To: Design
Subject: Kick-off, coil transfer cart

We run coil handling inside steel service centres, and we build and repair our own equipment. Our sites need a battery-powered rail cart that moves wrapped steel coils from one crane bay to the next. Plan on 40 carts a year.

**Load.** 20 t as two coils of up to 10 t each, 900 to 1,350 mm across and up to 1,100 mm wide, bores along the track. A crane sets them down one at a time, sometimes 150 mm off centre.

**Track.** Level, 1,435 mm gauge, 38 or 43 kg/m rail, heads flush with the floor and a flange groove beside each. One rail head may lie 5 mm out of the plane of the other three wheel contacts.

**Size.** At most 3.7 m long and 2.0 m wide. No part of the empty cart may stand more than 1.4 m above the rails. Empty mass at most 5 t, for our yard crane.

**Performance.** At least 18 m/min fully loaded, the same in both directions. 48 V supply, 2.2 kW drive, four hours of shuttle work on a charge. Charging is from a 230 V, 16 A socket.

**Safety.** An operator walks with the cart and commands it without a lead. The cart must stop before it touches a person, within 0.5 m of the stop signal at full load. Safety functions to ISO 13849-1, PL d. A stop control must be within reach at every corner.

**Surroundings.** Indoors, with grit, strapping offcuts and some splash. Control electronics to IP54.

**Service.** Our fitters have a bay crane and hand tools.
- A wheel set must come out without cutting the frame.
- The battery must be disconnectable with coils aboard.
- A dead, loaded cart must be freed from outside and towed.

## Design

## What the coils and rails ask for

With an empty cart of 4.5 t, each wheel carries (4.5 + 20) t × 9.81 / 4 = 60 kN. Rolling resistance at about 1% is rounded up to 2.5 kN.

The hard case is a 10 t coil that lands on one side of its support. On a 30 degree slope it pushes sideways with 98 kN × sin 30 × cos 30 = 42 kN. With the coil 765 mm from the middle and axles at 1,085 mm, 85% of that, 36 kN, reaches the nearer axle.

## Layout

| Choice | Taken | Rejected, and why |
|---|---|---|
| Coil support | Fixed V of 120 degrees | Rollers let a coil turn, so they need a lock |
| Contact with the rails | One bogie fixed level, one rocking | Four rigid wheels: on a twisted track two diagonal wheels could carry 120 kN each |
| Wheel support | Short axle, bearing on both sides | A through axle on two outer bearings doubles the bearing load to 60 kN |
| Drive | One gear motor, cross shaft to both wheels | Two gear motors need two controllers and two brakes, and the lightly loaded wheel slips first |
| Battery | Sealed gel lead-acid | Lithium is lighter, but needs cell management, and the 5 t limit leaves room for lead |

The coils stand in line, with 430 mm between them. Each overhangs the cradle by 190 mm, which keeps the body short.

Wheels are 250 mm. The reducer sits on the axle line with a radius of 105 mm, so it clears the floor by 20 mm. With 200 mm wheels it would be 5 mm below the floor.

## Cradle and frame

The V is 1,240 mm wide at its mouth. A 1,350 mm coil touches its lining 338 mm from the centre, and a 900 mm coil still clears the flat bottom by 40 mm. Rubber liners, 15 mm thick, protect the wrapping. Ribs stand every 370 mm under 15 mm slopes. Because of the overhang, line load rises to about 110 N/mm at the cradle's end. Over one rib pitch, with 300 mm of plate width helping, that gives 110 × 370² / 10 / 11,250 mm³ = 134 MPa, and 1.5 times that, 201 MPa, while a coil bears on one slope alone, well within S355.

The cradle rests on the deck and is located by four 50 mm pins in 56 mm holes, which absorb welding scatter. A crane lifts it off.

The frame has a box girder on each side. Half the payload, spread along the cradle between bogie pivots 2,170 mm apart, gives 26 kN m per girder. The inner web alone (12 × 453 mm, 410 cm³) would carry that at 63 MPa, or about 80 MPa at the far web's cable hole. The girders' depth also houses the 400 mm cells between them.

## Bogies that follow the rails

Each bogie carries the frame on an 80 mm pin. Half of about 120 kN at a 70 mm lever gives 4.2 kN m, or 84 MPa. Two steel packers lock the driven bogie. The idle one rocks 0.25 degrees each way between rubber pads, then meets stops. Across 1,472 mm between wheels that is 6.4 mm. Shim packs take up 5 mm of welding error either way.

The 36 kN side force goes through one located bearing into a 20 mm hanger plate. Alone, the plate would bend at 36 kN × 155 mm / 20.3 cm³ = 275 MPa. Ties before and behind each wheel join both hangers to the bogie's sole as a box.

In running, a bearing carries 30 kN. While a coil lands aside, one wheel may take 74 × 0.85 + 22 = 85 kN, and the flange force adds 36 kN × 125 / 172 = 26 kN to its inner bearing, 69 kN in all. At the wheel seat, 69 kN × 86 mm gives 201 MPa with the keyway deducted, against 88 MPa in running.

## Drive from motor to rim

| Step | Needed | Available |
|---|---|---|
| Rolling, loaded | 2.5 kN × 0.125 m = 313 N m | 14 N m × 58.6 × 0.94 = 770 N m |
| Starting at 0.2 m/s² | 7.4 kN × 0.125 m = 925 N m | 1,500 N m peak |
| Reducer | 770 lasting, 1,500 peak | 1,000 lasting, 2,000 at starts |

If one driven wheel stands light, the other can take the whole 1,500 N m. The 50 mm shaft end then sees 87 MPa in torsion under its keyway. Its key would see about 410 MPa without help, so the coupling halves are also shrunk on. A rubber-bushed lug, 212 mm from the axle, takes the reducer's reaction: 1,500 N m / 0.212 m = 7.1 kN.

The 20 N m spring brake gives 20 × 58.6 / 0.125 = 9.4 kN at the rims. A knob outside the far skirt draws its release lever by screw, 12 turns for 21 mm, and the thread holds it for towing.

## Materials and processes at 40 a year

No press tool or casting pattern pays back, so plate is laser-cut and welded, and round parts are turned.

| Pieces | Material | Process | Demand on the shape |
|---|---|---|---|
| Frame, cradle, bogie plates | S355, 10 to 20 mm | Laser, MAG weld | Flat outlines; seats machined after welding |
| Skirts, noses, bumpers | S235, 3 to 10 mm | Laser, some folded | Inside bend radius of one thickness |
| Deck and hatch | S235, 20 and 15 mm | Laser | Countersunk screws |
| Wheels, axles, pivot pins | 42CrMo4 | Turned, ground; wheel treads hardened | Keyed press seats on wheels and axles |
| Bearing housings, caps | C45 | Turned | One housing for all eight places |
| Pivot bushes | Phosphor bronze | Turned | Pressed in, greased |
| Control box | DC01, 1.5 and 2 mm | Laser, folded, welded | Closed seams, sponge gasket |

Bought: motor, reducer, brake, bearings, seals, 24 cells, charger, controller, scanners, encoder and safety controller.

## Stopping for people

A laser scanner looks out through the slit above each bumper. Scanners, four stop buttons, nose switches and the radio stop feed a safety controller on two channels. It cuts the brake and contactor supply, and the motor's torque. A separate safety encoder reports speed and standstill.

## Cables

Signal cables cross the cart in one steel conduit, and battery cables pass the closed girder cells in two more. Fourteen cables enter the control box from below. The cable to each nose hangs in a loop beside its hinges. There are no hoses; the wheel bearings are greased for life and each pivot has a nipple.

## Assembly and service

Weld and machine frame and bogies, then paint. Build up wheels and drive in the bogies, lower the frame over them and push in the pivot pins. Fit electrics, battery, noses, deck and cradle.

For a wheel set, open the nose, take off two skirt gates, free the bogie and lift the frame over half a metre. The driven bogie's packer screws lie under the deck, so there cradle and deck come off first. Battery plug and main fuse sit behind a cover in the far side plate.

## Check against the brief

| Target | Verdict |
|---|---|
| 20 t, two coils | To be tested: girders, pins and axles hold a still load by the sums above; fatigue at the axles' keyed seats and in the welds is yet to be worked out, and the welded hanger box needs a load test |
| 900 to 1,350 mm coils | Met: both sizes rest on the liners |
| Landing 150 mm off centre | To be tested: let go on one slope without friction, a coil tips with 42.5 kN × 1.73 m = 73 kN m, against 76 kN m from the weights, so the crane must hold it until both slopes bear. Those 3 kN m are no margin for letting go early. A coil that still hangs, even on only 3 m of rope, pushes sideways with at most 98 kN × 0.15 / 3 = 4.9 kN, and 4.9 kN × 1.73 m = 8.5 kN m stands against 44 kN × 0.736 m = 32 kN m from the empty cart alone. A landing trial, with the cart tied down, must show that the rope stays taut until the coil has rolled to the middle. The buyer has yet to agree to land coils so; if not, the cart needs side props |
| 3.7 × 2.0 m | Met: 3.30 m; 1.74 m over the bearing caps, 1.76 m with the brake knob drawn out |
| 1.4 m high | Met: 1.27 m at the lifting eyes |
| 5 t empty | Not shown yet: 4.5 t is an estimate; the pieces' masses are to be added up, and the first cart weighed |
| 5 mm rail error | Met: 6.4 mm |
| 1,435 mm gauge, 38 or 43 kg/m rail | Gauge met: 1,424 mm over the flanges, so 11 mm of play. Wheel pressure on both rails is to be worked out, and the buyer asked whether the grooves are over 20 mm deep and 35 mm wide |
| 18 m/min both ways | Met: 1,500 / 58.6 × 0.785 m = 20.1 m/min |
| 48 V, 2.2 kW | Met: 24 cells × 2 V; 14 N m at 1,500 rpm |
| Four hours | To be tested: 80% of 8.6 kWh is 6.9 kWh, against 2.5 kN × 0.335 m/s = 0.84 kW at the rims, plus losses and controls |
| 230 V, 16 A charging | Met: on-board charger, 30 A × 58 V = 1.7 kW of the socket's 3.7 kW |
| Command without a lead | Met: radio |
| Stop short of a person, in 0.5 m | To be tested: about 0.15 m braking plus 0.10 m for 0.3 s of reaction; scanner fields to be set to suit |
| PL d | Parts and two-channel circuit chosen for it; to be validated. The brake is single: should it fail, 2.5 kN of rolling resistance takes 0.55 m to stop the cart, so a second brake, or proof that this fault can be excluded, is needed before release |
| Stop at every corner | Met: four buttons, 0.58 m above the floor; ISO 13850 advises at least 0.6 m, so they should go up 25 mm |
| Grit and offcuts | Open: bearings are sealed, but thin strapping passes under the sweepers; ask the buyer how rails and grooves are kept clear |
| IP54 | Control box to be tested; motor controller and charger stand outside it and need their own ratings confirmed |
| Wheel set out uncut | Met: with the housings drawn, the 80 mm axle drops through 84 mm gaps in the hangers |
| Disconnect with coils aboard | Met: the plug is reached from the side, below the cradle |
| Free and tow a dead cart | Met: outside knob, M24 towing points |

Weak spots I accept:
- Changing cells means lifting off the cradle and hatch.
- The first coil belongs over the driven bogie, because the idle one rocks until it meets a stop. This order, and its reverse for unloading, stays open until the buyer accepts it.
- The rail sweepers run only 10 mm above the rails.
- An unlocked nose sags a little on its hinges, so its lock hole is a slot.
- A bearing drawn from its housing has to be renewed.

design.py (build123d, millimetres) builds the pieces and their assembly, and ends with product, the parts list, where each made piece names the folder of its shop programs. Its other words: bodies: what moves as one, the first standing still; joins: how the copies of a body hold; joints: a tree, each at 0 in the pose drawn; stops: copies that meet at the end of a range; couples: gears, screws, belts and cables; followers: pushed along until they touch; rolls: how it runs on the floor; cables: drawn only; order: each copy with the way it comes from, and how far; show: about six seconds of the product at work; along: threaded on before the wire is fixed; bends: pressed aside as the other moves; carries: the load of its use; yearly: how many are made in a year; spec: the ratings, loads, sizes and flows of such a product; drives: what moves each axis; tools: tool points with their payload; unit: two parts of one bought reducer or screw. Part 1 of 4:

FILE: design.py
"""Battery rail cart with a V-cradle for two steel coils, 20 t, double-ended."""

import math

from build123d import *


# ---- Track and wheels. The flanges reach down to z = 0 in the rail grooves; the rail heads lie at RAIL_Z, and the rails are not drawn
GAUGE, GAUGE_PLAY = 1435, 11  # standard gauge, 38 or 43 kg/m rail
WHEEL_D, WHEEL_W, FLANGE_H, FLANGE_W = 250, 96, 20, 24
HUB_D, HUB_PROUD, FLANGE_LEAN = 120, 2, 5
RAIL_Z = FLANGE_H
AXLE_X, AXLE_Z = 1085, RAIL_Z + WHEEL_D / 2
WHEEL_Y = (GAUGE - GAUGE_PLAY) / 2 - FLANGE_W + WHEEL_W / 2

# ---- Body
BODY_X, BODY_Y, BODY_TOP = 1265, 830, RAIL_Z + 765  # half length, half width, top
SIDE_T, SEAM_Z = 10, RAIL_Z + 265
EDGE_BEVEL = 4  # the outer edges of body and cradle are rounded with the grinder, and drawn as bevels
SKIRT_T, SKIRT_LAP, SKIRT_LOW, SKIRT_HIGH, SKIRT_STEP_X = 6, 20, RAIL_Z + 20, RAIL_Z + 40, 790
# Each bearing housing stands in an arch of the skirt. A screwed gate shuts the arch below; with both gates off, a bogie drops out whole.
ARCH_D = 194  # 9 mm round the housing, for 3.8 of rocking and the scatter of the welded frame
GATE_PLAY, GATE_TOP = 0.5, AXLE_Z - 40
# The gate's bar is screwed to a lug at its inner end, and stands in a catch on the end plate; both keep out of the bogie's way.
GATE_BAR, GATE_LUG, GATE_LUG_X, GATE_PITCH, GATE_CATCH = (20, 6), (60, 20, 10), -190, 36, (32, 16, 8)
VISOR_T, VISOR_W, VISOR_CHORD, VISOR_RISE, VISOR_Z = 10, 10, 180, 12, AXLE_Z + 108
END_T, SWEEPER_W, SWEEPER_Z = 15, 100, RAIL_Z + 10
BUFFER_D, BUFFER_L, BUFFER_Y, BUFFER_Z = 90, 55, 750, RAIL_Z + 145
INNER_X, INNER_Y = BODY_X - END_T, BODY_Y - SIDE_T
TOP_T, WEB_T, BULKHEAD_T = 15, 12, 15
FLOOR_Z = SEAM_Z + SKIRT_LAP
WEB_LOW, WEB_TOP = FLOOR_Z + WEB_T, BODY_TOP - TOP_T
BULKHEAD_X = 2 * AXLE_X - INNER_X - BULKHEAD_T
BULKHEAD_NOTCH = (500, 30)  # room for the reducer's lug
GIRDER_Y, GIRDER_TOE, BEAM_X, SHELF_X = 608, 18, 300, 330
BEAM_WINDOW, BEAM_WINDOW_Z, SNIPE = (600, 180), 520, 15
WINDOW_R = 40
BATTERY_WINDOW, BAY_WINDOW, BAY_X, BOGIE_WINDOW = (500, 1180), (490, 1080), 605, (230, 1400)
HARNESS_Y, HARNESS_Z, HARNESS_D, GROMMET_WALL = 450, 670, 80, 8
CONDUIT_Y, CONDUIT_Z, CONDUIT_D, CONDUIT_WALL, CONDUIT_L = -690, 670, 42, 3, 2 * BODY_X + 16
WELD_PLAY = 0.3
SERVICE_Z, ISOLATOR_X, PANEL_X, INLET_X = 705, -1178, -1030, AXLE_X  # far side
# Antenna, reset button and charge meter sit on a screwed panel, which comes out on their leads; its window also opens on the isolator's studs.
PANEL_DOOR, PANEL_AT = (160, 84), (PANEL_X, SERVICE_Z)
ANTENNA_X, RESET_X, METER_X = PANEL_X - 60, PANEL_X - 18, PANEL_X + 42
ANTENNA_STUD, RESET_D, RESET_DEPTH = 18, 22, 40
ISOLATOR_D, METER_D, INLET_D, SERVICE_PITCH = 54, 52, 48, 70
# The far girder's middle cell holds the battery plug and the main fuse, behind a cover. A second cover in the skirt opens on the brake.
COVER_T, COVER_LAP = 3, 18
FUSE_DOOR, FUSE_DOOR_AT, BRAKE_DOOR, BRAKE_DOOR_AT = (480, 320), (0, 540), (220, 150), (-830, 172)
POWER_CONDUIT_L, POWER_CONDUIT_X = BULKHEAD_X + BULKHEAD_T - BEAM_X + WEB_T / 2 + 16, (BULKHEAD_X + BULKHEAD_T + BEAM_X - WEB_T / 2) / 2
# Swivel hoist rings screw into the four corners to tow the cart, or to lift it empty on a spreader; toe jacks bear under four posts behind the skirts.
HOIST_THREAD, HOIST_BLOCK, HOIST_BLOCK_T = 24, 70, 20
HOIST_POINTS = [(e * (INNER_X - HOIST_BLOCK / 2), s * (INNER_Y - HOIST_BLOCK / 2)) for e in (-1, 1) for s in (-1, 1)]
JACK_X, JACK_T, JACK_FOOT = 570, 20, 100
TRACK_SWITCHES = [(e * 480, SKIRT_HIGH + 16) for e in (-1, 1)]  # one for each direction
TRACK_SWITCH, TRACK_SWITCH_PITCH, TRACK_SWITCH_EAR = (70, 46, 24), 86, 20  # its head ends level with the skirt's low ends

# ---- Deck
DECK_T, DECK_X, DECK_Y = 20, BODY_X - 5, BODY_Y - 5
DECK_TOP = BODY_TOP + DECK_T
DECK_SCREWS = [(x, y) for x in (-1080, -540, 0, 540, 1080) for y in (-770, 770)]  # under the cradle
HATCH, HATCH_T, HATCH_GAP = (600, 1280), 15, 2
GAS_SLOT, GAS_SLOT_PITCH = (240, 40), (300, 600)  # four in the hatch and four in the cradle: 370 cm2 for the charging gas
HATCH_SCREWS = [(x, y) for x in (-275, 275) for y in (-450, 450)]
SUNK_D = 26.9  # ISO 10642 M12
PINS = [(x, y) for x in (-850, 850) for y in (-700, 700)]
PIN_D, PIN_H, PIN_TIP_D, PIN_CONE, PIN_PLAY, PIN_SINK = 50, 50, 34, 28, 6, (26, 17)  # the play takes the scatter of the welded cradle
PIN_SPIGOT = (36, DECK_T - 1)  # takes the shear in the deck

# ---- Cradle
CRADLE_X, CRADLE_Y, CRADLE_TOP = 1125, 795, RAIL_Z + 1200
V_ANGLE, V_MOUTH, V_KEEL = 30, 620, 80  # slope, half width at the top and at the bottom
V_TAN, V_COS, V_SIN = (f(math.radians(V_ANGLE)) for f in (math.tan, math.cos, math.sin))
KEEL_Z, SLOPE_W = CRADLE_TOP - (V_MOUTH - V_KEEL) * V_TAN, (V_MOUTH - V_KEEL) / V_COS
CRADLE_T, SLOPE_T = 12, 15
CRADLE_IN_X, CRADLE_IN_Y = CRADLE_X - CRADLE_T, CRADLE_Y - SIDE_T
LAND_Y = V_MOUTH + 7
RIBS, RIB_PITCH, RIB_HOLE_D, RIB_HOLE = 5, 370, 160, (620, 990)
BASE_WINDOW = (270, 1200)
EYE_X, EYE_Y, EYE_BLOCK, EYE_BLOCK_T, EYE_TURN = 1083, 755, 60, 20, 45  # for the empty cradle, on a spreader with upright legs
LINER, LINER_T, LINER_GAP = (1095, 590), 15, 10

# ---- Coils, the load
COIL_D, COIL_BORE, COIL_W, COIL_X = 1350, 600, 1100, (-765, 765)
COIL_Z = CRADLE_TOP - V_MOUTH * V_TAN + (COIL_D / 2 + LINER_T) / V_COS
GUARD_T, GUARD_FACE, GUARD_RIM, BORE_GUARD_FACE = 1, 80, 90, 40
STRAP_W, STRAP_T, STRAP_ARC, HOOP_OFFSET = 22, 1.5, 2.2, 500
STRAP_ANGLES, COIL_TURN = (33, 95, 185, 303), (0, 22)
STRAP_SEAL, STRAP_SEAL_R = (50, 27, 4), 520

# ---- Noses
NOSE_T, NOSE_X, NOSE_FRONT, NOSE_CORNER, NOSE_ROOT = 3, BODY_X + 385, 400, (BODY_X + 260, 650), BODY_Y - 5
NOSE_LOW, NOSE_HIGH, ROOF_ANGLE, RECESS_Z = RAIL_Z + 100, RAIL_Z + 572, 26, RAIL_Z + 235
CORNER_LEG = math.dist((NOSE_X, NOSE_FRONT), NOSE_CORNER)
CHEEK_LEG = math.dist(NOSE_CORNER, (BODY_X, NOSE_ROOT))
CORNER_ANGLE = math.degrees(math.asin((NOSE_X - NOSE_CORNER[0]) / CORNER_LEG))
CHEEK_ANGLE = math.degrees(math.asin((NOSE_CORNER[0] - BODY_X) / CHEEK_LEG))
NOSE_SEAM = 3
SLIT_W, SLIT_HALF, UPPER_SLIT_Z, LOWER_SLIT_Z, SLIT_TAIL, SLIT_DROP = 7, 365, RAIL_Z + 332, RAIL_Z + 258, 74, 34
LAMP_AT, LAMP_Z, LAMP_SLOT, LAMP_SLOT_PITCH, LAMP_SLANT = 148, RAIL_Z + 452, (148, 34), 56, 24
LAMP, LAMP_PITCH, LAMP_PAD, EAR_T = (170, 125, 25), 204, (24, 40, 6), 3
BUTTON_AT, BUTTON_Z, BUTTON_HOLE, BUTTON_D, BUTTON_DEPTH = 153, RAIL_Z + 578, 22.5, 40, 45  # IEC 60947 22 mm hole
VENT_W, VENT_START = 12, 95
VENTS = [(180, 338, 185), (270, 485, 211), (360, 635, 245)]  # across at the start, across and up the roof at the end
NOSE_FRAME_T, NOSE_FRAME_BAR, NOSE_WINDOW_Y, NOSE_WINDOW_Z = 10, 37, (615, 740), (280, 705)
# A nose swings open like a door, with its bumper, on two hinges at the far side. A screw in the near recess locks it, and a coded switch senses that it is shut.
# The screw is drawn to 35 kN (85 N m) on wedge-locking washers, which press the ear with 123 MPa; both faces of the ear and its spot on the end plate stay free of paint.
LOCK_Y, LOCK_Z, NOSE_EAR = 672, 232, 24
LOCK_D, LOCK_PITCH, LOCK_L, LOCK_HOLE, LOCK_WASHER = 12, 1.75, 30, 15, (13, 25.4, 3.4)
LOCK_SLOT = 3  # the ear's hole is drawn out upward, so the screw goes in while the nose sags on its hinges
NOSE_SWITCH, NOSE_SWITCH_PITCH, NOSE_SWITCH_Y, NOSE_SWITCH_Z, NOSE_SWITCH_GAP = (25, 50, 18), 66, 755, 350, 7
NOSE_TAG_Y = NOSE_SWITCH_Y - NOSE_SWITCH[0] - NOSE_SWITCH_GAP
HINGE_X, HINGE_Y, HINGE_ZS, NOSE_SWING = BODY_X - 20, BODY_Y + 16, (290, 630), 90
HINGE_T, HINGE_R, HINGE_TAIL, HINGE_HEEL, HINGE_NECK, HINGE_SEAM = 15, 14, 60, (12, 24), 24, (6, 80)
HINGE_PIN, HINGE_HEAD, HINGE_THREAD = (16, 16), (24, 11), (12, 18)  # ISO 7379
NOSE_RIBS, NOSE_RIB_PITCH, NOSE_RIB_W = 4, 180, 30  # carry the front across its slits
BUMPER_T, BUMPER_TOP, BUMPER_RISER = 4, RAIL_Z + 62, 38
SCANNER_X, SCANNER_D, SCANNER_W, SCANNER_H, SCANNER_HEAD, SCANNER_PITCH = 1585, 72, 80, 59, 36, 104
SOUNDER_AT, SOUNDER_PITCH, SOUNDER_H = (1480, 300), 120, 90
HUB_X, HUB_PITCH, HUB_H, PLUG_H, TRUNK_Y = 1450, 220, 30, 40, 80  # plug-in distributor
PORTS = [(x, y) for x in (-14, 14) for y in (-75, -35, 5, 45)]

# ---- Bogies, measured from the axle line
BOGIE_T, BOGIE_W, BOGIE_WEB_X, BOGIE_LOW, BOGIE_WEB_H = 15, 230, 85, 155, 250
BOGIE_TOP = BOGIE_LOW + 2 * BOGIE_T + BOGIE_WEB_H
PIVOT_H = (BOGIE_LOW + BOGIE_TOP) / 2
PIVOT_Z = AXLE_Z + PIVOT_H
HANGER_T, HANGER_U, HANGER_R, HANGER_LAND = 20, WHEEL_W / 2 + 5, 95, 12
HANGER_FACED, HANGER_GATE = HANGER_T - 2, 84  # the gate lets a wheel with its axle in and out from below
BOGIE_Y = WHEEL_Y + HANGER_U
# Two ties, before and behind each wheel, join its hangers and the sole to a box, which takes the side force.
TIE_X, TIE_T, TIE_DROP, TIE_KNEE, TIE_TOE = 134, 10, 15, (-12, 80), 20  # the knee clears the wheel's flange
WHEEL_BOX_X, SOLE_TAPER = TIE_X + TIE_T + 8, 80
# Two packers lock the driven bogie level; the idle bogie rocks between two rubber pads, as far as two stops.
# Packers, pads and stops are shimmed at assembly, from a mandrel and level bar in the pivot's bore; each pack takes up 5 mm either way, in steps of 0.1.
# The first coil is set down over the driven bogie, which takes the roll of a coil that lands aside.
PAD_Y, PAD_D, PAD_T, SHIM_T, SEAT_T, SEAT_Y = 610, 75, 20, 5, 20, 540
SEAT_Z = AXLE_Z + BOGIE_TOP + SHIM_T + PAD_T
ROCK, STOP_Y, STOP_W, STOP_T = 0.25, 685, 50, 15  # the stops bear over the bogie's diaphragms
ROCK_GAP = round(math.radians(ROCK) * (STOP_Y + STOP_W / 2), 1)
STOP_SHIM_T = SHIM_T + PAD_T - STOP_T - ROCK_GAP
STOP_SINK = 0.5  # the screw's head lies below the stop's face
SHIM_SLOTS = {STOP_W: 13, PAD_D: 21}
PIVOT_D, PIVOT_PLAY, BOSS_D, BOSS_L, BOSS_GAP = 80, 0.05, 130, 70, 120
BOSS_COLLAR_D, BOSS_COLLAR_L = 140, INNER_X - AXLE_X - BOSS_GAP  # seats against the plate
PIVOT_L = 2 * (BOSS_GAP + BOSS_L)
SLEEVE_L, SLEEVE_BORE = 230, 95
BUSH_L, BUSH_FLANGE_D, BUSH_FLANGE_T = 60, 120, 4.5
BUSH_PRESS, BUSH_PLAY = 0.09, 0.1  # pressing takes 0.08 off the bore
GREASE_WAY, GREASE_CROSS, NIPPLE_THREAD = (14.5, 144), (5, 140), 16  # diameter and depth; the cross hole opens between the bushes
KEEPER_T, KEEPER_PCD, KEEPER_PITCH, KEEPER_THREAD = 8, 106, 52, 20

# ---- Wheel bearings, measured outward from the wheel's middle (u) but for the outer cap
BEARING_BORE, BEARING_D, BEARING_W, BEARING_SPLIT = 60, 110, 34, 85  # BS2-2212-2RS
SEAT_D, COLLAR_D, STUB_D, END_D = 70, 80, 55, 50
WHEEL_PRESS, JOURNAL_PRESS, HUB_PRESS, SLIP = 0.08, 0.02, 0.05, 0.05
# Each wheelset is located by one outer bearing, between two rings; its other bearings float.
SEAT_FROM, FLOAT, RING_PLAY = 14, 2, 0.1
BEARING_U = HANGER_U + SEAT_FROM + FLOAT
NUT_W, NUT_PITCH, RELIEF_W, RELIEF_DEPTH = 12, 2, 4, 1.5
AXLE_END = BEARING_U + BEARING_W + NUT_W + 2
SPIGOT_D, HOUSING_D, HOUSING_L, HOUSING_PCD, HOUSING_SINK = 130, 176, 68, 152, (17.5, 22)
SEAL_D, SEAL_W, LIP_D = 100, 10, 96
SEAT_TO = SEAT_FROM + BEARING_W + 2 * FLOAT
CAP_THREAD, CAP_T, CAP_BORE, CAP_HOLLOW, CAP_DISH, CAP_HOOK = 115, 13, 98, 17, (130, 2), (6, 8)
CAP_SPIGOT = HOUSING_L - SEAT_TO
STUB_SEAL_D, STUB_SEAL_W = 72, 8
WHEEL_KEY, END_KEY, GEAR_KEY = (20, 12, 80, 7.5), (14, 9, 56, 5.5), (16, 10, 125, 6)  # DIN 6885: width, height, length, depth in the shaft
KEY_TOP_PLAY, KEYWAY_R = 0.4, 0.5

# ---- Travel drive, measured from the driven axle
COUPLING_Y, COUPLING_D, COUPLING_T, COUPLING_HUB, COUPLING_L, COUPLING_PCD, COUPLING_BOLTS = 315, 160, 20, 90, 70, 120, 6
SHAFT_END, FITTED_D = COUPLING_L - 1, 13  # DIN 609 bolts centre the halves
CROSS_SHOULDER = COUPLING_Y - COUPLING_L
STAGES = [(3, 52, 16), (2, 62, 17), (1.25, 94, 19)]  # from the output: module, wheel, pinion
STAGE_FACES = [(-58, -8), (-4, 28), (32, 54)]
GEAR_X = [sum(m * (a + b) / 2 for m, a, b in STAGES[:n]) for n in range(4)]
RATIO = math.prod(a / b for _, a, b in STAGES)
REDUCER_Y, CASE_R, CASE_W, CASE_WALL, QUILL_D, QUILL_L, LAYSHAFT_D, INPUT_D = 120, 105, 140, 10, 75, 160, 25, 55
COLLAR_W, COLLAR_OD = 18, 80  # DIN 705
LUG, LUG_R, LUG_W, LUG_BORE, LUG_GAP, TORQUE_BOLT, CLEVIS_R = (155, 145), 32, 36, 40, 44, 20, 28
CLEVIS_GAP = LUG_GAP + 0.3  # welded on a spacer, and free of paint inside; the bush slides in, and the bolt draws the cheeks onto it
CLEVIS_HOLE = TORQUE_BOLT + 0.5  # drilled through both cheeks of the welded bogie, from its finished bearing seats
MOTOR_FLANGE, MOTOR_FLANGE_T, MOTOR_PCD, MOTOR_SPIGOT, MOTOR_SHAFT = 180, 14, 200, 114.3, (35, 60)  # 180 mm square servo flange
ADAPTER_Z = CASE_W / 2 + 70
MOTOR_D, MOTOR_L, ROTOR_D, ROTOR_L, TAIL_D, MOTOR_BOX_Z, MOTOR_BOX_H = 160, 250, 90, 130, 20, 110, 135
BRAKE_D, BRAKE_L, BRAKE_PCD, BRAKE_DISC = 150, 60, 132, (115, 10)
# The safety encoder is keyed on the motor's tail, behind the brake.
ENCODER_D, ENCODER_L, ENCODER_PITCH, ENCODER_PLUG = 60, 42, 80, (16, -45, 28)
ENCODER_SHAFT, ENCODER_HUB = (12, 22), (22, 30, 26)  # across and long; across, its flange, long
MOTOR_GLANDS = [(0, -30), (0, -10), (0, 10), (0, 30)]  # U, V, W, Hall sensors
# For towing, a knob on the far skirt draws the brake's release lever by a screw, which holds it.
LEVER_Z, LEVER_ARM, LEVER_T, LEVER_W, LEVER_SLACK = 28, 170, 6, 12, 2
RELEASE_X, RELEASE_Y = GEAR_X[3] + LEVER_ARM - AXLE_X, REDUCER_Y + ADAPTER_Z + MOTOR_L + LEVER_Z
RELEASE_Z = AXLE_Z + 6  # the rod lies high in the lever's fork, which rises and falls as the gear motor rocks on its bush
RELEASE_D, RELEASE_PITCH, RELEASE_TURNS, RELEASE_L, RELEASE_BLOCK = 12, 1.75, 12, 335, (40, 40, 20)
KNOB_D, KNOB_H, KNOB_HUB, KNOB_THREAD = 63, 32, 26, 18  # DIN 6336

# ---- Battery
CELL, CELL_H, POST_H, CELLS, CELL_PITCH = (198, 65, 375), 400, 385, 12, 66  # 2 V 180 Ah sealed traction cell
ROW_X = CELL[0] / 2 + 0.5
POST_X = ROW_X - CELL_PITCH / 2
LINK_T, LUG_REACH = 4, 47
TRAY_T, TRAY_X, TRAY_Y, TRAY_H, TRAY_FOOT, TRAY_BOLT_X = 3, 205, 397, 340, 50, 150
TRAY_EAR_T, TRAY_EAR_R, TRAY_EAR_AT, TRAY_EAR_SEAM = 8, 35, (45, 40), 120  # outside the ends, in line with the sides
TRAY_BOLTS = [(x, s * (TRAY_Y + 32)) for s in (-1, 1) for x in (-TRAY_BOLT_X, TRAY_BOLT_X)]
CELL_Z = WEB_LOW + TRAY_T
# On the far girder's web: across as seen from outside, height
LEADS_AT, CONNECTOR_AT, CONNECTOR = (-190, 440), (20, 440), (140, 55, 28)
CONNECTOR_HOLES = [(51, 0), (22.4, 0)]  # both in the cart's half; the battery's half pulls off
FUSE_AT, FUSE_PITCH, FUSE_POSTS, FUSE_H = (170, 590), 110, 60, 50

# ---- Electrics on the end plates: across as seen from outside, height
CONTROLLER_AT, CONTROLLER, CONTROLLER_HOLES, CONTROLLER_POSTS = (-200, 450), (200, 260, 70), (170, 236), [(a, 70) for a in (-60, -30, 0, 30, 60)]
CONTROLLER_PLUGS, TERMINAL_H = [(-25, -70), (25, -70)], 15
CONTACTOR_AT, CONTACTOR, CONTACTOR_PITCH, CONTACTOR_POSTS = (-420, 450), (60, 70, 70), 92, [(-16, 15), (16, 15)]
PRECHARGE_AT, PRECHARGE, PRECHARGE_PITCH = (-420, 560), (50, 20, 16), 72
CHARGER_AT, CHARGER, CHARGER_HOLES, CHARGER_PLUGS = (300, 460), (240, 300, 70), (210, 276), [(70, 90), (20, 90), (-70, -90), (-20, 90)]
EARTH_AT, EARTH_LUG = (520, 520), (1.5, 22)
CONTROL_FUSE_AT, CONTROL_FUSE, CONTROL_FUSE_PITCH, CONTROL_FUSE_POSTS = (-490, 370), (20, 50, 25), 76, 26
# The control box is shut to IP54: ends and rim are welded on all round, and the lid, screwed down on ten posts, squeezes a sponge gasket by a third.
BOX_AT, BOX, BOX_T, MOUNT_H, BOX_HOLES = (360, 520), (560, 300, 140), 1.5, 15, (340, 236)
RIM_W, RIM_T, LID_T, LID_POST, GASKET_T, GASKET_INSET = 24, 2, 2, (7.1, 6), 6, 2
GLANDS, GLAND_H, GLAND_D = [(k - 6.5) * 34 for k in range(14)], 40, 20
STRIP_AT, STRIP, STRIP_PITCH = (0, -70), (460, 45, 55), 480
CONVERTER_AT, RECEIVER_AT, MODULE, MODULE_PITCH = (-208, 45), (65, 45), (80, 100, 40), 116
SAFETY_AT, SAFETY = (182, 45), (135, 100, 120)
BOARD_AT, BOARD, BOARD_T, BOARD_HOLES, STANDOFF_H = (-72, 50), (175, 90), 2, (165, 80), 10
BOARD_TERMINALS = [14 * k for k in range(-5, 6) if k]  # a screw stands in the middle of the row

# ---- Screws: head across, head high, key; lock nuts: across flats, hexagon high, over all
CAP_HEADS = {3: (5.5, 3, 2.5), 5: (8.5, 5, 4), 6: (10, 6, 5), 8: (13, 8, 6), 10: (16, 10, 8), 12: (18, 12, 10), 16: (24, 16, 14), 20: (30, 20, 17)}
LOCK_NUTS = {5: (8, 4.7, 6.2), 12: (18, 10.8, 14.4), 20: (30, 18, 24)}
CLEAR = {3: 3.4, 5: 5.5, 6: 6.6, 8: 9, 10: 11, 12: 13.5, 16: 17.5, 20: 22, 24: 26}
K_FACTOR, DRILL_POINT = 0.38, 0.3
LOW = (Align.CENTER, Align.CENTER, Align.MIN)
HIGH = (Align.CENTER, Align.CENTER, Align.MAX)


# ======== Sketch and sheet-metal helpers


def both(half):
    """An outline that is symmetric about the y axis, from its right half."""
    return [*half, *((-x, y) for x, y in reversed(half) if x)]


def grid(pitch, centre=(0, 0)):
    """The corners of a rectangular hole pattern, or two holes if one pitch is 0."""
    return sorted({(centre[0] + i * pitch[0] / 2, centre[1] + j * pitch[1] / 2) for i in (-1, 1) for j in (-1, 1)})


def circle_of(pcd, count, first=0):
    return [(pcd / 2 * math.cos(a), pcd / 2 * math.sin(a)) for a in (math.radians(first + 360 * k / count) for k in range(count))]


def outline(points):
    """A flat face from its corners, in either direction."""
    area = sum(a[0] * b[1] - b[0] * a[1] for a, b in zip(points, [*points[1:], points[0]]))
    return Face(Wire.make_polygon(points if area > 0 else points[::-1]))


def section(*corners):
    """Half section of a round piece in the XZ plane. A corner is (diameter, z), with "C" and a chamfer or "R" and a radius after it."""
    face = outline([(c[0] / 2, c[1]) for c in corners])
    for d, z, kind, size in (c for c in corners if len(c) > 2):
        vertex = face.vertices().sort_by_distance((d / 2, z, 0))[0]
        face = face.chamfer_2d(size, size, [vertex]) if kind == "C" else face.fillet_2d(size, [vertex])
    return Plane.XZ * face


def allowance(angle, t):
    """Length of a bend in the flat; the inside radius is one thickness."""
    return math.radians(abs(angle)) * t * (1 + K_FACTOR)


def developed(legs, angles, t):
    """For outside leg lengths and the angles between them: where each leg's outside corner lies in the flat, and the bends."""
    starts, bends = [0], []
    for leg, angle in zip(legs, angles):
        setback = 2 * t * math.tan(math.radians(angle / 2))
        bends.append((starts[-1] + leg - setback + allowance(angle, t) / 2, angle))
        starts.append(starts[-1] + leg - 2 * setback + allowance(angle, t))
    return starts, bends


def band(flat, x0, x1):
    """What lies of a flat pattern between two lines along y."""
    return (Sketch(flat.faces()) & outline([(x0, -2000), (x1, -2000), (x1, 2000), (x0, 2000)])).faces()


def fold(flat, t, bends, sides=(1, -1)):
    """Sheet metal: the solids of a flat pattern that is folded up at each (x, angle), on the given sides of x = 0."""
    solids = []
    for side in (1, -1):
        here, x = Location(), 0
        for line, angle in bends if side in sides else []:
            root, end = side * (line - allowance(angle, t) / 2), side * (line + allowance(angle, t) / 2)
            solids += [here * Solid.extrude(f, (0, 0, t)) for f in band(flat, x, root)]
            hinge = Axis((root, 0, 2 * t), (0, -side, 0))
            for strip in band(flat, side * line - 0.1, side * line + 0.1):
                y0, y1 = strip.bounding_box().min.Y, strip.bounding_box().max.Y
                solids.append(here * Solid.revolve(Face(Wire.make_polygon([(root, y0, 0), (root, y1, 0), (root, y1, t), (root, y0, t)])), angle, hinge))
            here, x = here * Pos(root, 0, 2 * t) * Rot(0, -side * angle, 0) * Pos(-end, 0, -2 * t), end
        solids += [here * Solid.extrude(f, (0, 0, t)) for f in band(flat, x, side * 2000)]
    return solids


def holes(points, d):
    """Discs to subtract from a sketch."""
    return [Pos(*p) * Face(Wire.make_circle(d / 2)) for p in points]


# ======== Frame


def side_plate_flat():
    return outline(both([(BODY_X, SEAM_Z), (BODY_X, BODY_TOP)]))


def make_side_plate():
    with BuildPart() as plate:
        extrude(side_plate_flat(), SIDE_T)
        chamfer(plate.edges().group_by(Axis.Y)[-1].sort_by(Axis.Z)[-1], EDGE_BEVEL)
    return plate.part


def cover_screws(door, centre=(0, 0)):
    return grid((door[0] + COVER_LAP + 2, door[1] - WINDOW_R), centre)


SERVICE_SCREWS = [p for x in (ISOLATOR_X, INLET_X) for p in grid((SERVICE_PITCH, SERVICE_PITCH), (x, SERVICE_Z))]
FUSE_DOOR_SCREWS, BRAKE_DOOR_SCREWS = cover_screws(FUSE_DOOR, FUSE_DOOR_AT), cover_screws(BRAKE_DOOR, BRAKE_DOOR_AT)
PANEL_SCREWS = cover_screws(PANEL_DOOR, PANEL_AT)
TRACK_SWITCH_SCREWS = [p for at in TRACK_SWITCHES for p in grid((TRACK_SWITCH_PITCH, 0), at)]


def service_side_flat():
    with BuildSketch() as flat:
        add(side_plate_flat())
        for at, door in ((FUSE_DOOR_AT, FUSE_DOOR), (PANEL_AT, PANEL_DOOR)):
            with Locations(at):
                RectangleRounded(*door, WINDOW_R, mode=Mode.SUBTRACT)
        for x, d in ((ISOLATOR_X, ISOLATOR_D), (INLET_X, INLET_D)):
            add(holes([(x, SERVICE_Z)], d + 1), mode=Mode.SUBTRACT)
        add(holes(SERVICE_SCREWS, 5) + holes(FUSE_DOOR_SCREWS + PANEL_SCREWS, 6), mode=Mode.SUBTRACT)
    return flat.sketch


def make_service_side_plate():
    with BuildPart() as plate:
        extrude(service_side_flat(), SIDE_T)
        chamfer(plate.edges().group_by(Axis.Y)[-1].sort_by(Axis.Z)[0], EDGE_BEVEL)
    return plate.part


def cover(door):
    with BuildPart() as plate:
        with BuildSketch():
            RectangleRounded(door[0] + 2 * COVER_LAP + 4, door[1] + 2 * COVER_LAP, 10)
            add(holes(cover_screws(door), CLEAR[6]), mode=Mode.SUBTRACT)
        extrude(amount=COVER_T)
    return plate.part


def make_fuse_cover():
    return cover(FUSE_DOOR)


def make_brake_cover():
    return cover(BRAKE_DOOR)


def make_service_panel():
    """Seen from outside."""
    with BuildPart() as panel:
        add(cover(PANEL_DOOR))
        for x, d in ((METER_X, METER_D), (RESET_X, RESET_D), (ANTENNA_X, 12)):
            with Locations((PANEL_X - x, 0)):
                Hole((d + 0.5) / 2)
    return panel.part


def make_skirt():
    with BuildPart() as skirt:
        with BuildSketch():
            add(outline(both([(SKIRT_STEP_X, SKIRT_HIGH), (SKIRT_STEP_X, SKIRT_LOW), (INNER_X, SKIRT_LOW), (INNER_X, FLOOR_Z)])))
            with Locations((-AXLE_X, AXLE_Z), (AXLE_X, AXLE_Z)):
                Circle(ARCH_D / 2, mode=Mode.SUBTRACT)
                Rectangle(ARCH_D, AXLE_Z, align=(Align.CENTER, Align.MAX), mode=Mode.SUBTRACT)
        extrude(amount=SKIRT_T)
    return skirt.part


GATE_SCREWS = grid((GATE_PITCH, 0), (GATE_LUG_X, 0))


def make_skirt_gate():
    half = ARCH_D / 2 - GATE_PLAY
    with BuildPart() as gate:
        with BuildSketch():  # flush in the skirt
            add(outline(both([(half, SKIRT_LOW), (half, GATE_TOP)])))
            add(holes([(0, AXLE_Z)], ARCH_D), mode=Mode.SUBTRACT)
        extrude(amount=SKIRT_T)
    return gate.part


def make_gate_bar():
    """x runs from the axle toward the end plate."""
    tail, tip = GATE_LUG_X - GATE_LUG[0] / 2, INNER_X - AXLE_X - 2 * GATE_PLAY
    with BuildPart() as bar:
        with Locations(((tail + tip) / 2, 0)):
            Box(tip - tail, *GATE_BAR, align=LOW)
        with Locations(*GATE_SCREWS):
            Hole(CLEAR[6] / 2)
    return bar.part


def make_gate_catch():
    """x runs inward from the skirt, y up from its lower edge."""
    with BuildPart() as catch:
        with BuildSketch():
            Rectangle(*GATE_CATCH[:2], align=Align.MIN)
            Rectangle(GATE_BAR[0] + 2 * GATE_PLAY, GATE_BAR[1] + GATE_PLAY, align=Align.MIN, mode=Mode.SUBTRACT)
        extrude(amount=GATE_CATCH[2])
    return catch.part


def make_gate_lug():
    with BuildPart() as lug:
        with Locations((GATE_LUG_X, 0)):
            Box(*GATE_LUG, align=LOW)
        with Locations(*GATE_SCREWS):
            Hole(6 / 2)
    return lug.part


def make_service_skirt():
    with BuildPart() as skirt:
        add(make_skirt())
        with BuildSketch():
            with Locations(BRAKE_DOOR_AT):
                RectangleRounded(*BRAKE_DOOR, WINDOW_R)
            add(holes(BRAKE_DOOR_SCREWS, 6) + holes(TRACK_SWITCH_SCREWS, 5) + holes([(RELEASE_X, RELEASE_Z)], RELEASE_D + 2))
        extrude(amount=SKIRT_T, mode=Mode.SUBTRACT)
    return skirt.part


def make_release_block():
    with BuildPart() as block:
        Box(*RELEASE_BLOCK, align=LOW)
        Hole(RELEASE_D / 2)
    return block.part


def make_jack_post():
    face = INNER_Y - SKIRT_T
    with BuildPart() as post:
        with BuildSketch():
            add(outline([(face - JACK_FOOT, SKIRT_HIGH), (face, SKIRT_HIGH), (face, FLOOR_Z), (GIRDER_Y, FLOOR_Z), (GIRDER_Y, FLOOR_Z - SNIPE)]))
        extrude(amount=JACK_T)
    return post.part


def make_hoist_block():
    with BuildPart() as block:
        Box(HOIST_BLOCK, HOIST_BLOCK, HOIST_BLOCK_T, align=LOW)
        Hole(HOIST_THREAD / 2)
    return block.part


def make_visor():
    with BuildPart() as visor:
        with BuildSketch():
            with BuildLine():
                upper = ThreePointArc((-VISOR_CHORD / 2, -VISOR_RISE), (0, 0), (VISOR_CHORD / 2, -VISOR_RISE))
                lower = ThreePointArc(*(upper @ k - Vector(0, VISOR_W) for k in (0, 0.5, 1)))
                Line(upper @ 0, lower @ 0)
                Line(upper @ 1, lower @ 1)
            make_face()
        extrude(amount=VISOR_T)
    return visor.part


BUFFERS = [(-BUFFER_Y, BUFFER_Z), (BUFFER_Y, BUFFER_Z)]
FRONT_TAPS = [*grid(BOX_HOLES, BOX_AT), *grid(CONTROLLER_HOLES, CONTROLLER_AT), *grid((0, CONTACTOR_PITCH), CONTACTOR_AT), *grid((0, CONTROL_FUSE_PITCH), CONTROL_FUSE_AT),
              *grid((PRECHARGE_PITCH, 0), PRECHARGE_AT)]
REAR_TAPS = [*grid(CHARGER_HOLES, CHARGER_AT), EARTH_AT]
FRONT_LOCK, REAR_LOCK = (LOCK_Y, LOCK_Z), (-LOCK_Y, LOCK_Z)


def nose_switch_screws(y):
    return grid((0, NOSE_SWITCH_PITCH), (y, NOSE_SWITCH_Z))


def end_plate(hand, taps, lock):
    """Seen from outside; hand is 1 where +y lies to the right."""
    near, far = BUFFER_Y - SWEEPER_W / 2, BUFFER_Y + SWEEPER_W / 2
    with BuildPart() as plate:
        with BuildSketch():
            add(outline(both([(near, SKIRT_LOW), (near, SWEEPER_Z), (far, SWEEPER_Z), (far, SKIRT_LOW), (INNER_Y, SKIRT_LOW), (INNER_Y, BODY_TOP)])))
            add(holes([(0, PIVOT_Z)], BOSS_D + WELD_PLAY), mode=Mode.SUBTRACT)
            add(holes([(hand * HARNESS_Y, HARNESS_Z)], HARNESS_D), mode=Mode.SUBTRACT)
            add(holes([(hand * CONDUIT_Y, CONDUIT_Z)], CONDUIT_D + WELD_PLAY), mode=Mode.SUBTRACT)
            add(holes(BUFFERS, 12) + holes([lock], LOCK_D) + holes(taps, 6) + holes(nose_switch_screws(-hand * NOSE_TAG_Y), 5), mode=Mode.SUBTRACT)
        extrude(amount=END_T)
    return plate.part


def make_front_plate():
    return end_plate(-1, FRONT_TAPS, FRONT_LOCK)


def make_rear_plate():
    return end_plate(1, REAR_TAPS, REAR_LOCK)


def make_bulkhead():
    notch_y, notch_h = BULKHEAD_NOTCH
    with BuildPart() as plate:
        with BuildSketch():
            add(outline(both([(notch_y - notch_h, FLOOR_Z + notch_h), (notch_y, FLOOR_Z), (INNER_Y, FLOOR_Z), (INNER_Y, WEB_TOP)])))
            add(holes([(0, PIVOT_Z)], BOSS_D + WELD_PLAY), mode=Mode.SUBTRACT)
            add(holes([(HARNESS_Y, HARNESS_Z)], HARNESS_D), mode=Mode.SUBTRACT)
            add(holes([(CONDUIT_Y, CONDUIT_Z), (-CONDUIT_Y, CONDUIT_Z)], CONDUIT_D + WELD_PLAY), mode=Mode.SUBTRACT)
        extrude(amount=BULKHEAD_T)
    return plate.part


def make_girder_web():
    with BuildPart() as web:
        Box(2 * BULKHEAD_X, WEB_TOP - WEB_LOW, WEB_T, align=LOW)
    return web.part


WEB_TAPS = [*((CONNECTOR_AT[0] + x, CONNECTOR_AT[1] + y) for x, y in CONNECTOR_HOLES), *grid((0, FUSE_PITCH), FUSE_AT)]


def make_service_web():
    with BuildPart() as web:
        with BuildSketch():
            add(outline(both([(BULKHEAD_X, WEB_LOW), (BULKHEAD_X, WEB_TOP)])))
            add(holes([LEADS_AT], HARNESS_D) + holes(WEB_TAPS, 6), mode=Mode.SUBTRACT)
        extrude(amount=WEB_T)
    return web.part


def make_girder_flange():
    with BuildPart() as flange:
        Box(2 * BULKHEAD_X, INNER_Y - GIRDER_Y + GIRDER_TOE, WEB_T, align=LOW)
    return flange.part


def make_girder_diaphragm():
    with BuildPart() as plate:
        with BuildSketch() as sketch:
            add(outline([(GIRDER_Y + WEB_T, WEB_LOW), (INNER_Y, WEB_LOW), (INNER_Y, WEB_TOP), (GIRDER_Y + WEB_T, WEB_TOP)]))
            chamfer(sketch.vertices(), SNIPE)
            add(holes([(-CONDUIT_Y, CONDUIT_Z)], CONDUIT_D + 4), mode=Mode.SUBTRACT)
        extrude(amount=WEB_T)
    return plate.part


def make_cross_beam():
    with BuildPart() as beam:
        with BuildSketch() as sketch:
            add(outline(both([(GIRDER_Y, WEB_LOW), (GIRDER_Y, WEB_TOP)])))
            chamfer(sketch.vertices(), SNIPE)
            with Locations((0, BEAM_WINDOW_Z)):
                SlotOverall(*BEAM_WINDOW, mode=Mode.SUBTRACT)  # airs the battery
        extrude(amount=WEB_T)
    return beam.part


def make_battery_shelf():
    with BuildPart() as shelf:
        with BuildSketch():
            Rectangle(2 * SHELF_X, 2 * (GIRDER_Y - GIRDER_TOE))
            add(holes(TRAY_BOLTS, 12), mode=Mode.SUBTRACT)
        extrude(amount=WEB_T)
    return shelf.part


def make_top_plate():
    with BuildPart() as plate:
        with BuildSketch():
            Rectangle(2 * INNER_X, 2 * INNER_Y)
            RectangleRounded(*BATTERY_WINDOW, WINDOW_R, mode=Mode.SUBTRACT)
            with Locations((-BAY_X, 0), (BAY_X, 0)):
                RectangleRounded(*BAY_WINDOW, WINDOW_R, mode=Mode.SUBTRACT)
            with Locations((-AXLE_X, 0), (AXLE_X, 0)):
                RectangleRounded(*BOGIE_WINDOW, WINDOW_R, mode=Mode.SUBTRACT)
            add(holes(DECK_SCREWS + HATCH_SCREWS, 12) + holes(PINS, 16), mode=Mode.SUBTRACT)
            add(holes(HOIST_POINTS, HOIST_THREAD), mode=Mode.SUBTRACT)  # tapped in one with the hoist blocks
        extrude(amount=TOP_T)
    return plate.part


def make_rocker_seat():
    """It has a hole for a packer's screw, and a thread for a stop's."""
    with BuildPart() as seat:
        with BuildSketch():
            add(outline(both([(INNER_X - AXLE_X, SEAT_Y), (INNER_X - AXLE_X, INNER_Y)])))
            add(holes([(0, PAD_Y)], CLEAR[12]) + holes([(0, STOP_Y)], 12), mode=Mode.SUBTRACT)
        extrude(amount=SEAT_T)
    return seat.part


def boss_body(bore_stock=0, face_stock=0):
    """With the stock that is bored and faced away once the frame is welded."""
    bore = PIVOT_D - 2 * bore_stock
    with BuildPart() as boss:
        revolve(section((bore, -face_stock, "C", 1 + bore_stock + face_stock), (BOSS_COLLAR_D, -face_stock, "C", 1 + face_stock), (BOSS_COLLAR_D, BOSS_COLLAR_L), (BOSS_D, BOSS_COLLAR_L),
                        (BOSS_D, BOSS_L, "C", 1), (bore, BOSS_L, "C", 1 + bore_stock)), Axis.Z)
    return boss.part


def make_pivot_boss():
    with BuildPart() as boss:
        add(boss_body())
        with Locations((0, 0, BOSS_L)):
            with PolarLocations(KEEPER_PCD / 2, 4, 45):
                Hole(10 / 2, KEEPER_THREAD)
                Hole(8.5 / 2, KEEPER_THREAD + 6)
    return boss.part


def conduit(length):
    with BuildPart() as tube:
        with BuildSketch(Plane.YZ):
            Circle(CONDUIT_D / 2)
            Circle(CONDUIT_D / 2 - CONDUIT_WALL, mode=Mode.SUBTRACT)
        extrude(amount=length / 2, both=True)
    return tube.part


def make_conduit():
    return conduit(CONDUIT_L)


def make_power_conduit():
    return conduit(POWER_CONDUIT_L)


# ======== Deck


def make_deck():
    with BuildPart() as deck:
        with BuildSketch():
            RectangleRounded(2 * DECK_X, 2 * DECK_Y, 5)
            RectangleRounded(*HATCH, WINDOW_R, mode=Mode.SUBTRACT)
            add(holes(PINS, PIN_SPIGOT[0] + 0.5) + holes(HOIST_POINTS, CLEAR[HOIST_THREAD]), mode=Mode.SUBTRACT)
        extrude(amount=DECK_T)
        with Locations(*((x, y, DECK_T) for x, y in DECK_SCREWS)):
            CounterSinkHole(CLEAR[12] / 2, SUNK_D / 2, counter_sink_angle=90)
    return deck.part


def make_battery_hatch():
    with BuildPart() as hatch:
        with BuildSketch():
            RectangleRounded(HATCH[0] - 2 * HATCH_GAP, HATCH[1] - 2 * HATCH_GAP, WINDOW_R - HATCH_GAP)
            with Locations(*grid(GAS_SLOT_PITCH)):
                SlotOverall(*GAS_SLOT, rotation=90, mode=Mode.SUBTRACT)  # they take the lifting hooks too
        extrude(amount=HATCH_T)
        with Locations(*((x, y, HATCH_T) for x, y in HATCH_SCREWS)):
            CounterSinkHole(CLEAR[12] / 2, SUNK_D / 2, counter_sink_angle=90)
    return hatch.part


def make_cradle_pin():
    (spigot_d, spigot_l), sink_d, sink_z = PIN_SPIGOT, PIN_SINK[0], PIN_H - PIN_SINK[1]
    with BuildPart() as pin:
        revolve(section((CLEAR[16], -spigot_l), (spigot_d, -spigot_l, "C", 1), (spigot_d, 0), (PIN_D, 0, "C", 1), (PIN_D, PIN_H - PIN_CONE), (PIN_TIP_D, PIN_H),
                        (sink_d, PIN_H), (sink_d, sink_z), (CLEAR[16], sink_z)), Axis.Z)
    return pin.part


# ======== Cradle


def make_cradle_base():
    with BuildPart() as base:
        with BuildSketch():
            Rectangle(2 * CRADLE_IN_X, 2 * CRADLE_IN_Y)
            with GridLocations(RIB_PITCH, 0, RIBS + 1, 1):
                RectangleRounded(*BASE_WINDOW, WINDOW_R, mode=Mode.SUBTRACT)
            add(holes(PINS, PIN_D + PIN_PLAY), mode=Mode.SUBTRACT)
        extrude(amount=CRADLE_T)
    return base.part


def make_cradle_end():
    with BuildPart() as end:
        with BuildSketch() as sketch:
            add(outline(both([(CRADLE_IN_Y, DECK_TOP), (CRADLE_IN_Y, CRADLE_TOP), (V_MOUTH, CRADLE_TOP), (V_KEEL, KEEL_Z)])))
        extrude(sketch.sketch, CRADLE_T)
    return end.part


def cradle_side_flat():
    return outline(both([(CRADLE_X, DECK_TOP), (CRADLE_X, CRADLE_TOP)]))


def make_cradle_side():
    with BuildPart() as side:
        extrude(cradle_side_flat(), SIDE_T)
        chamfer(side.edges().group_by(Axis.Z)[-1].sort_by(Axis.Y)[1:], EDGE_BEVEL)
    return side.part


def make_cradle_rib():
    shift = (SLOPE_T / V_COS - CRADLE_T) / V_TAN  # the slopes are thicker than land and keel
    with BuildPart() as rib:
        with BuildSketch():
            add(outline(both([(CRADLE_IN_Y, DECK_TOP + CRADLE_T), (CRADLE_IN_Y, CRADLE_TOP - CRADLE_T), (V_MOUTH + shift, CRADLE_TOP - CRADLE_T),
                              (V_KEEL + SLOPE_T * V_SIN, KEEL_Z - SLOPE_T * V_COS), (V_KEEL, KEEL_Z - CRADLE_T)])))
            add(holes(both([RIB_HOLE]), RIB_HOLE_D), mode=Mode.SUBTRACT)
        extrude(amount=CRADLE_T)
    return rib.part


def make_cradle_slope():
    with BuildPart() as slope:
        Box(2 * CRADLE_IN_X, SLOPE_W, SLOPE_T, align=LOW)
    return slope.part


def make_cradle_keel():
    with BuildPart() as keel:
        Box(2 * CRADLE_IN_X, 2 * V_KEEL, CRADLE_T, align=LOW)
    return keel.part


def make_cradle_land():
    with BuildPart() as land:
        with BuildSketch():
            add(outline(both([(CRADLE_IN_X, LAND_Y), (CRADLE_IN_X, CRADLE_IN_Y)])))
            add(holes(both([(EYE_X, EYE_Y)]), 20), mode=Mode.SUBTRACT)  # tapped in one with the eye blocks
            with Locations(*grid((RIB_PITCH, 0), (0, (LAND_Y + CRADLE_IN_Y) / 2))):
                SlotOverall(*GAS_SLOT, mode=Mode.SUBTRACT)
        extrude(amount=CRADLE_T)
    return land.part


def make_eye_block():
    with BuildPart() as block:
        Box(EYE_BLOCK, EYE_BLOCK, EYE_BLOCK_T, align=LOW)
        Hole(20 / 2)
    return block.part


def make_cradle_liner():
    with BuildPart() as liner:
        with BuildSketch():
            RectangleRounded(*LINER, LINER_GAP)
        extrude(amount=LINER_T)
    return liner.part


# ======== Bogies


def make_bogie_web():
    with BuildPart() as web:
        Box(2 * BOGIE_Y, BOGIE_WEB_H, BOGIE_T, align=LOW)
        Hole((BOSS_D + WELD_PLAY) / 2)
    return web.part


def make_bogie_sole():
    wide = WHEEL_Y - HANGER_U - HANGER_T - HANGER_LAND
    end = [(BOGIE_W / 2, wide - SOLE_TAPER), (WHEEL_BOX_X, wide), (WHEEL_BOX_X, BOGIE_Y)]
    with BuildPart() as sole:
        extrude(outline(both([*((x, -y) for x, y in reversed(end)), *end])), BOGIE_T)
    return sole.part


def make_bogie_top():
    with BuildPart() as top:
        Box(BOGIE_W, 2 * BOGIE_Y, BOGIE_T, align=LOW)
        with Locations(*grid((0, 2 * PAD_Y))):
            Hole(12 / 2)
    return top.part


def make_bogie_diaphragm():
    with BuildPart() as plate:
        with BuildSketch() as sketch:
            Rectangle(2 * BOGIE_WEB_X, BOGIE_WEB_H)
            chamfer(sketch.vertices(), SNIPE)
        extrude(amount=BOGIE_T)
    return plate.part


HOUSING_SCREWS = [p for p in circle_of(HOUSING_PCD, 6, 30) if p[1] > -HOUSING_PCD / 3]  # none in the gate
JIG_HOLES, JIG_HOLE_D = grid((HANGER_R + 25, 0), (0, HANGER_R + 25)), 9  # bolt a hanger to the welding jig


def hanger(edge, seat):
    """A plate that hangs from the bogie and carries one bearing housing in the upper part of its seat; seat and face are milled after welding."""
    with BuildPart() as plate:
        with BuildSketch():
            Circle(HANGER_R)
            add(outline(both(edge)))
            Circle(seat / 2, mode=Mode.SUBTRACT)
            Rectangle(HANGER_GATE, HANGER_R, align=(Align.CENTER, Align.MAX), mode=Mode.SUBTRACT)
            add(holes(HOUSING_SCREWS, 10) + holes(JIG_HOLES, JIG_HOLE_D), mode=Mode.SUBTRACT)
        extrude(amount=HANGER_T)
        with Locations((0, 0, HANGER_FACED)):
            Box(2 * BOGIE_W, 2 * HANGER_R, HANGER_T, align=LOW, mode=Mode.SUBTRACT)
    return plate.part


def make_outer_hanger(seat=SPIGOT_D):
    neck, shoulder = BOGIE_W / 2 + HANGER_LAND, BOGIE_LOW + BOGIE_T + HANGER_LAND
    return hanger([(HANGER_GATE / 2, HANGER_T - HANGER_R), (WHEEL_BOX_X, -TIE_DROP - HANGER_LAND), (WHEEL_BOX_X, shoulder), (neck, shoulder + SOLE_TAPER), (neck, BOGIE_TOP + HANGER_LAND)], seat)

def make_inner_hanger(seat=SPIGOT_D):
    return hanger([(HANGER_R, 0), (WHEEL_BOX_X, TIE_KNEE[1] - HANGER_LAND), (WHEEL_BOX_X, BOGIE_LOW)], seat)


def make_hanger_tie():
    """x runs outward from the wheel's middle, y up from the axle."""
    with BuildPart() as tie:
        with BuildSketch() as sketch:
            add(outline([(-HANGER_U, BOGIE_LOW), (-HANGER_U, TIE_KNEE[1]), TIE_KNEE, (HANGER_U - TIE_TOE, -TIE_DROP), (HANGER_U, -TIE_DROP), (HANGER_U, BOGIE_LOW)]))
            fillet(sketch.vertices().sort_by_distance((*TIE_KNEE, 0))[0], WINDOW_R)
            chamfer(sketch.vertices().group_by(Axis.Y)[-1], TIE_T)
        extrude(amount=TIE_T)
    return tie.part


def make_pivot_sleeve():
    with BuildPart() as sleeve:
        revolve(section((SLEEVE_BORE, -SLEEVE_L / 2, "C", 1), (BOSS_D, -SLEEVE_L / 2), (BOSS_D, SLEEVE_L / 2), (SLEEVE_BORE, SLEEVE_L / 2, "C", 1)), Axis.Z)
    return sleeve.part


def make_pivot_bush():
    bore, seat = PIVOT_D + BUSH_PLAY, SLEEVE_BORE + BUSH_PRESS
    with BuildPart() as bush:
        revolve(section((bore, -BUSH_L, "C", 1), (seat, -BUSH_L, "C", 1), (seat, 0), (BUSH_FLANGE_D, 0), (BUSH_FLANGE_D, BUSH_FLANGE_T, "C", 1), (bore, BUSH_FLANGE_T, "C", 1)), Axis.Z)
    return bush.part


def make_pivot_pin():
    d = PIVOT_D - PIVOT_PLAY
    with BuildPart() as pin:
        revolve(section((0, -PIVOT_L), (d, -PIVOT_L, "C", 3), (d, 0, "C", 1), (0, 0)), Axis.Z)
        with Locations(*grid((KEEPER_PITCH, 0))):
            Hole(10 / 2, KEEPER_THREAD)
            Hole(8.5 / 2, KEEPER_THREAD + 6)
        Hole(NIPPLE_THREAD / 2, NIPPLE_THREAD)
        d, depth = GREASE_WAY
        revolve(section((0, 0), (d, 0), (d, -depth), (0, -depth - DRILL_POINT * d)), Axis.Z, mode=Mode.SUBTRACT)
        with Locations(Plane((0, 0, -GREASE_CROSS[1]), z_dir=(-1, 0, 0))):  # level, where bending leaves no stress
            Cylinder(GREASE_CROSS[0] / 2, PIVOT_D, align=LOW, mode=Mode.SUBTRACT)
    return pin.part


KEEPER_SCREWS = [*circle_of(KEEPER_PCD, 4, 45), *grid((KEEPER_PITCH, 0))]


def make_pin_keeper():
    with BuildPart() as keeper:
        with BuildSketch():
            Circle(BOSS_D / 2 + 3)
            add(holes(KEEPER_SCREWS, CLEAR[10]) + holes([(0, 0)], NIPPLE_THREAD + 9), mode=Mode.SUBTRACT)
        extrude(amount=KEEPER_T)
    return keeper.part


def make_bogie_packer():
    with BuildPart() as packer:
        with BuildSketch():
            RectangleRounded(PAD_D, PAD_D, 10)
            Circle(CLEAR[16] / 2, mode=Mode.SUBTRACT)
        extrude(amount=PAD_T)
    return packer.part


def make_rocker_stop():
    with BuildPart() as stop:
        with BuildSketch():
            RectangleRounded(STOP_W, STOP_W, 10)
        extrude(amount=STOP_T)
        with Locations((0, 0, STOP_T)):
            CounterSinkHole(CLEAR[12] / 2, SUNK_D / 2 + STOP_SINK, counter_sink_angle=90)
    return stop.part


def make_torque_clevis():
    edge = BOGIE_W / 2 - HANGER_LAND
    with BuildPart() as clevis:
        with BuildSketch():
            add(outline([(-edge / 2, BOGIE_LOW), (0, LUG[1] - CLEVIS_R), (LUG[0], LUG[1] - CLEVIS_R), (LUG[0], BOGIE_LOW)]))
            with Locations(LUG):
                Circle(CLEVIS_R)
                Circle(CLEVIS_HOLE / 2, mode=Mode.SUBTRACT)
        extrude(amount=WEB_T)
    return clevis.part


# ======== Wheels, axles and bearing housings; z runs outward


def keyway(key, d, z):
    """The pocket for a parallel key in a shaft of diameter d, on its +x side."""
    width, height, length, depth = key
    with BuildSketch(Plane.YZ.offset(d / 2 - depth)) as pocket:
        with Locations((0, z)):
            SlotOverall(length, width, rotation=90)
    return pocket.sketch


def hub_way(key, d):
    """How far a hub's keyway reaches from the axis."""
    return d / 2 - key[3] + key[1] + KEY_TOP_PLAY


def hub_keyway(key, d):
    way = outline([(0, -key[0] / 2), (hub_way(key, d), -key[0] / 2), (hub_way(key, d), key[0] / 2), (0, key[0] / 2)])
    return way.fillet_2d(KEYWAY_R, way.vertices())


def make_wheel():
    hub, rim, tip, root = WHEEL_W / 2, WHEEL_W / 2 - HUB_PROUD, WHEEL_D + 2 * FLANGE_H, FLANGE_W - WHEEL_W / 2
    with BuildPart() as wheel:
        revolve(section((SEAT_D, -hub, "C", 1.5), (HUB_D, -hub), (HUB_D + 2 * HUB_PROUD, -rim), (tip, -rim, "R", 6), (tip, root - FLANGE_LEAN, "R", 8), (WHEEL_D, root, "R", 6),
                        (WHEEL_D, rim, "C", 3), (HUB_D + 2 * HUB_PROUD, rim), (HUB_D, hub), (SEAT_D, hub, "C", 1.5)), Axis.Z)
        extrude(hub_keyway(WHEEL_KEY, SEAT_D), hub, both=True, mode=Mode.SUBTRACT)
    return wheel.part


RELIEF_U = BEARING_U + BEARING_W - RELIEF_W / 2
DRIVE_END = WHEEL_Y - COUPLING_Y - COUPLING_L + SHAFT_END


def axle(*inner_end):
    """From the inner end: lock nut thread, journal, collar, wheel seat, journal, lock nut thread."""
    journal, seat, relief = BEARING_BORE + JOURNAL_PRESS, SEAT_D + WHEEL_PRESS, BEARING_BORE - 2 * RELIEF_DEPTH
    with BuildPart() as shaft:
        revolve(section(*inner_end, (BEARING_BORE, -AXLE_END, "C", 1.5), (BEARING_BORE, -RELIEF_U - RELIEF_W), (relief, -RELIEF_U - RELIEF_W), (relief, -RELIEF_U), (journal, -RELIEF_U),
                        (journal, -BEARING_U, "R", 1.2), (COLLAR_D, -BEARING_U, "C", 1.5), (COLLAR_D, -WHEEL_W / 2), (seat, -WHEEL_W / 2, "R", 1.2),
                        (seat, WHEEL_W / 2 - 2, "C", 1.5), (journal, WHEEL_W / 2 - 2, "R", 1.2), (journal, RELIEF_U), (relief, RELIEF_U), (relief, RELIEF_U + RELIEF_W),
                        (BEARING_BORE, RELIEF_U + RELIEF_W), (BEARING_BORE, AXLE_END, "C", 1.5), (0, AXLE_END)), Axis.Z)
        extrude(keyway(WHEEL_KEY, SEAT_D, 0), WHEEL_KEY[1], mode=Mode.SUBTRACT)
    return shaft.part


def make_idle_axle():
    return axle((0, -AXLE_END))


def make_drive_axle():
    end, shoulder = END_D + HUB_PRESS, SHAFT_END - DRIVE_END
    with BuildPart() as shaft:
        add(axle((0, -DRIVE_END), (end, -DRIVE_END, "C", 1), (end, shoulder, "R", 0.8), (STUB_D, shoulder, "C", 0.5), (STUB_D, -AXLE_END)))
        extrude(keyway(END_KEY, END_D, shoulder - COUPLING_L / 2), END_KEY[1], mode=Mode.SUBTRACT)
    return shaft.part


def make_cross_shaft():
    end, d, shoulder = END_D + HUB_PRESS, STUB_D - SLIP, CROSS_SHOULDER
    with BuildPart() as shaft:
        revolve(section((0, -shoulder - SHAFT_END), (end, -shoulder - SHAFT_END, "C", 1), (end, -shoulder, "R", 0.8), (d, -shoulder, "C", 0.5),
                        (d, shoulder, "C", 0.5), (end, shoulder, "R", 0.8), (end, shoulder + SHAFT_END, "C", 1), (0, shoulder + SHAFT_END)), Axis.Z)
        for side in (-1, 1):
            extrude(keyway(END_KEY, END_D, side * (shoulder + COUPLING_L / 2)), END_KEY[1], mode=Mode.SUBTRACT)
        extrude(keyway(GEAR_KEY, STUB_D, REDUCER_Y), GEAR_KEY[1], mode=Mode.SUBTRACT)
    return shaft.part


def make_coupling_half():
    with BuildPart() as half:
        revolve(section((END_D, 0, "C", 1), (COUPLING_D, 0, "C", 1), (COUPLING_D, COUPLING_T, "C", 1), (COUPLING_HUB, COUPLING_T, "R", 3), (COUPLING_HUB, COUPLING_L, "C", 1), (END_D, COUPLING_L, "C", 1)), Axis.Z)
        extrude(hub_keyway(END_KEY, END_D), COUPLING_L, mode=Mode.SUBTRACT)
        with PolarLocations(COUPLING_PCD / 2, COUPLING_BOLTS, 30):
            Hole(FITTED_D / 2)
    return half.part


def make_wheel_spacer():
    length = BEARING_U - WHEEL_W / 2
    with BuildPart() as spacer:
        revolve(section((BEARING_BORE + 0.1, 0, "C", 0.5), (COLLAR_D, 0, "C", 0.5), (COLLAR_D, length, "C", 1.5), (BEARING_BORE + 0.1, length, "C", 0.5)), Axis.Z)
    return spacer.part
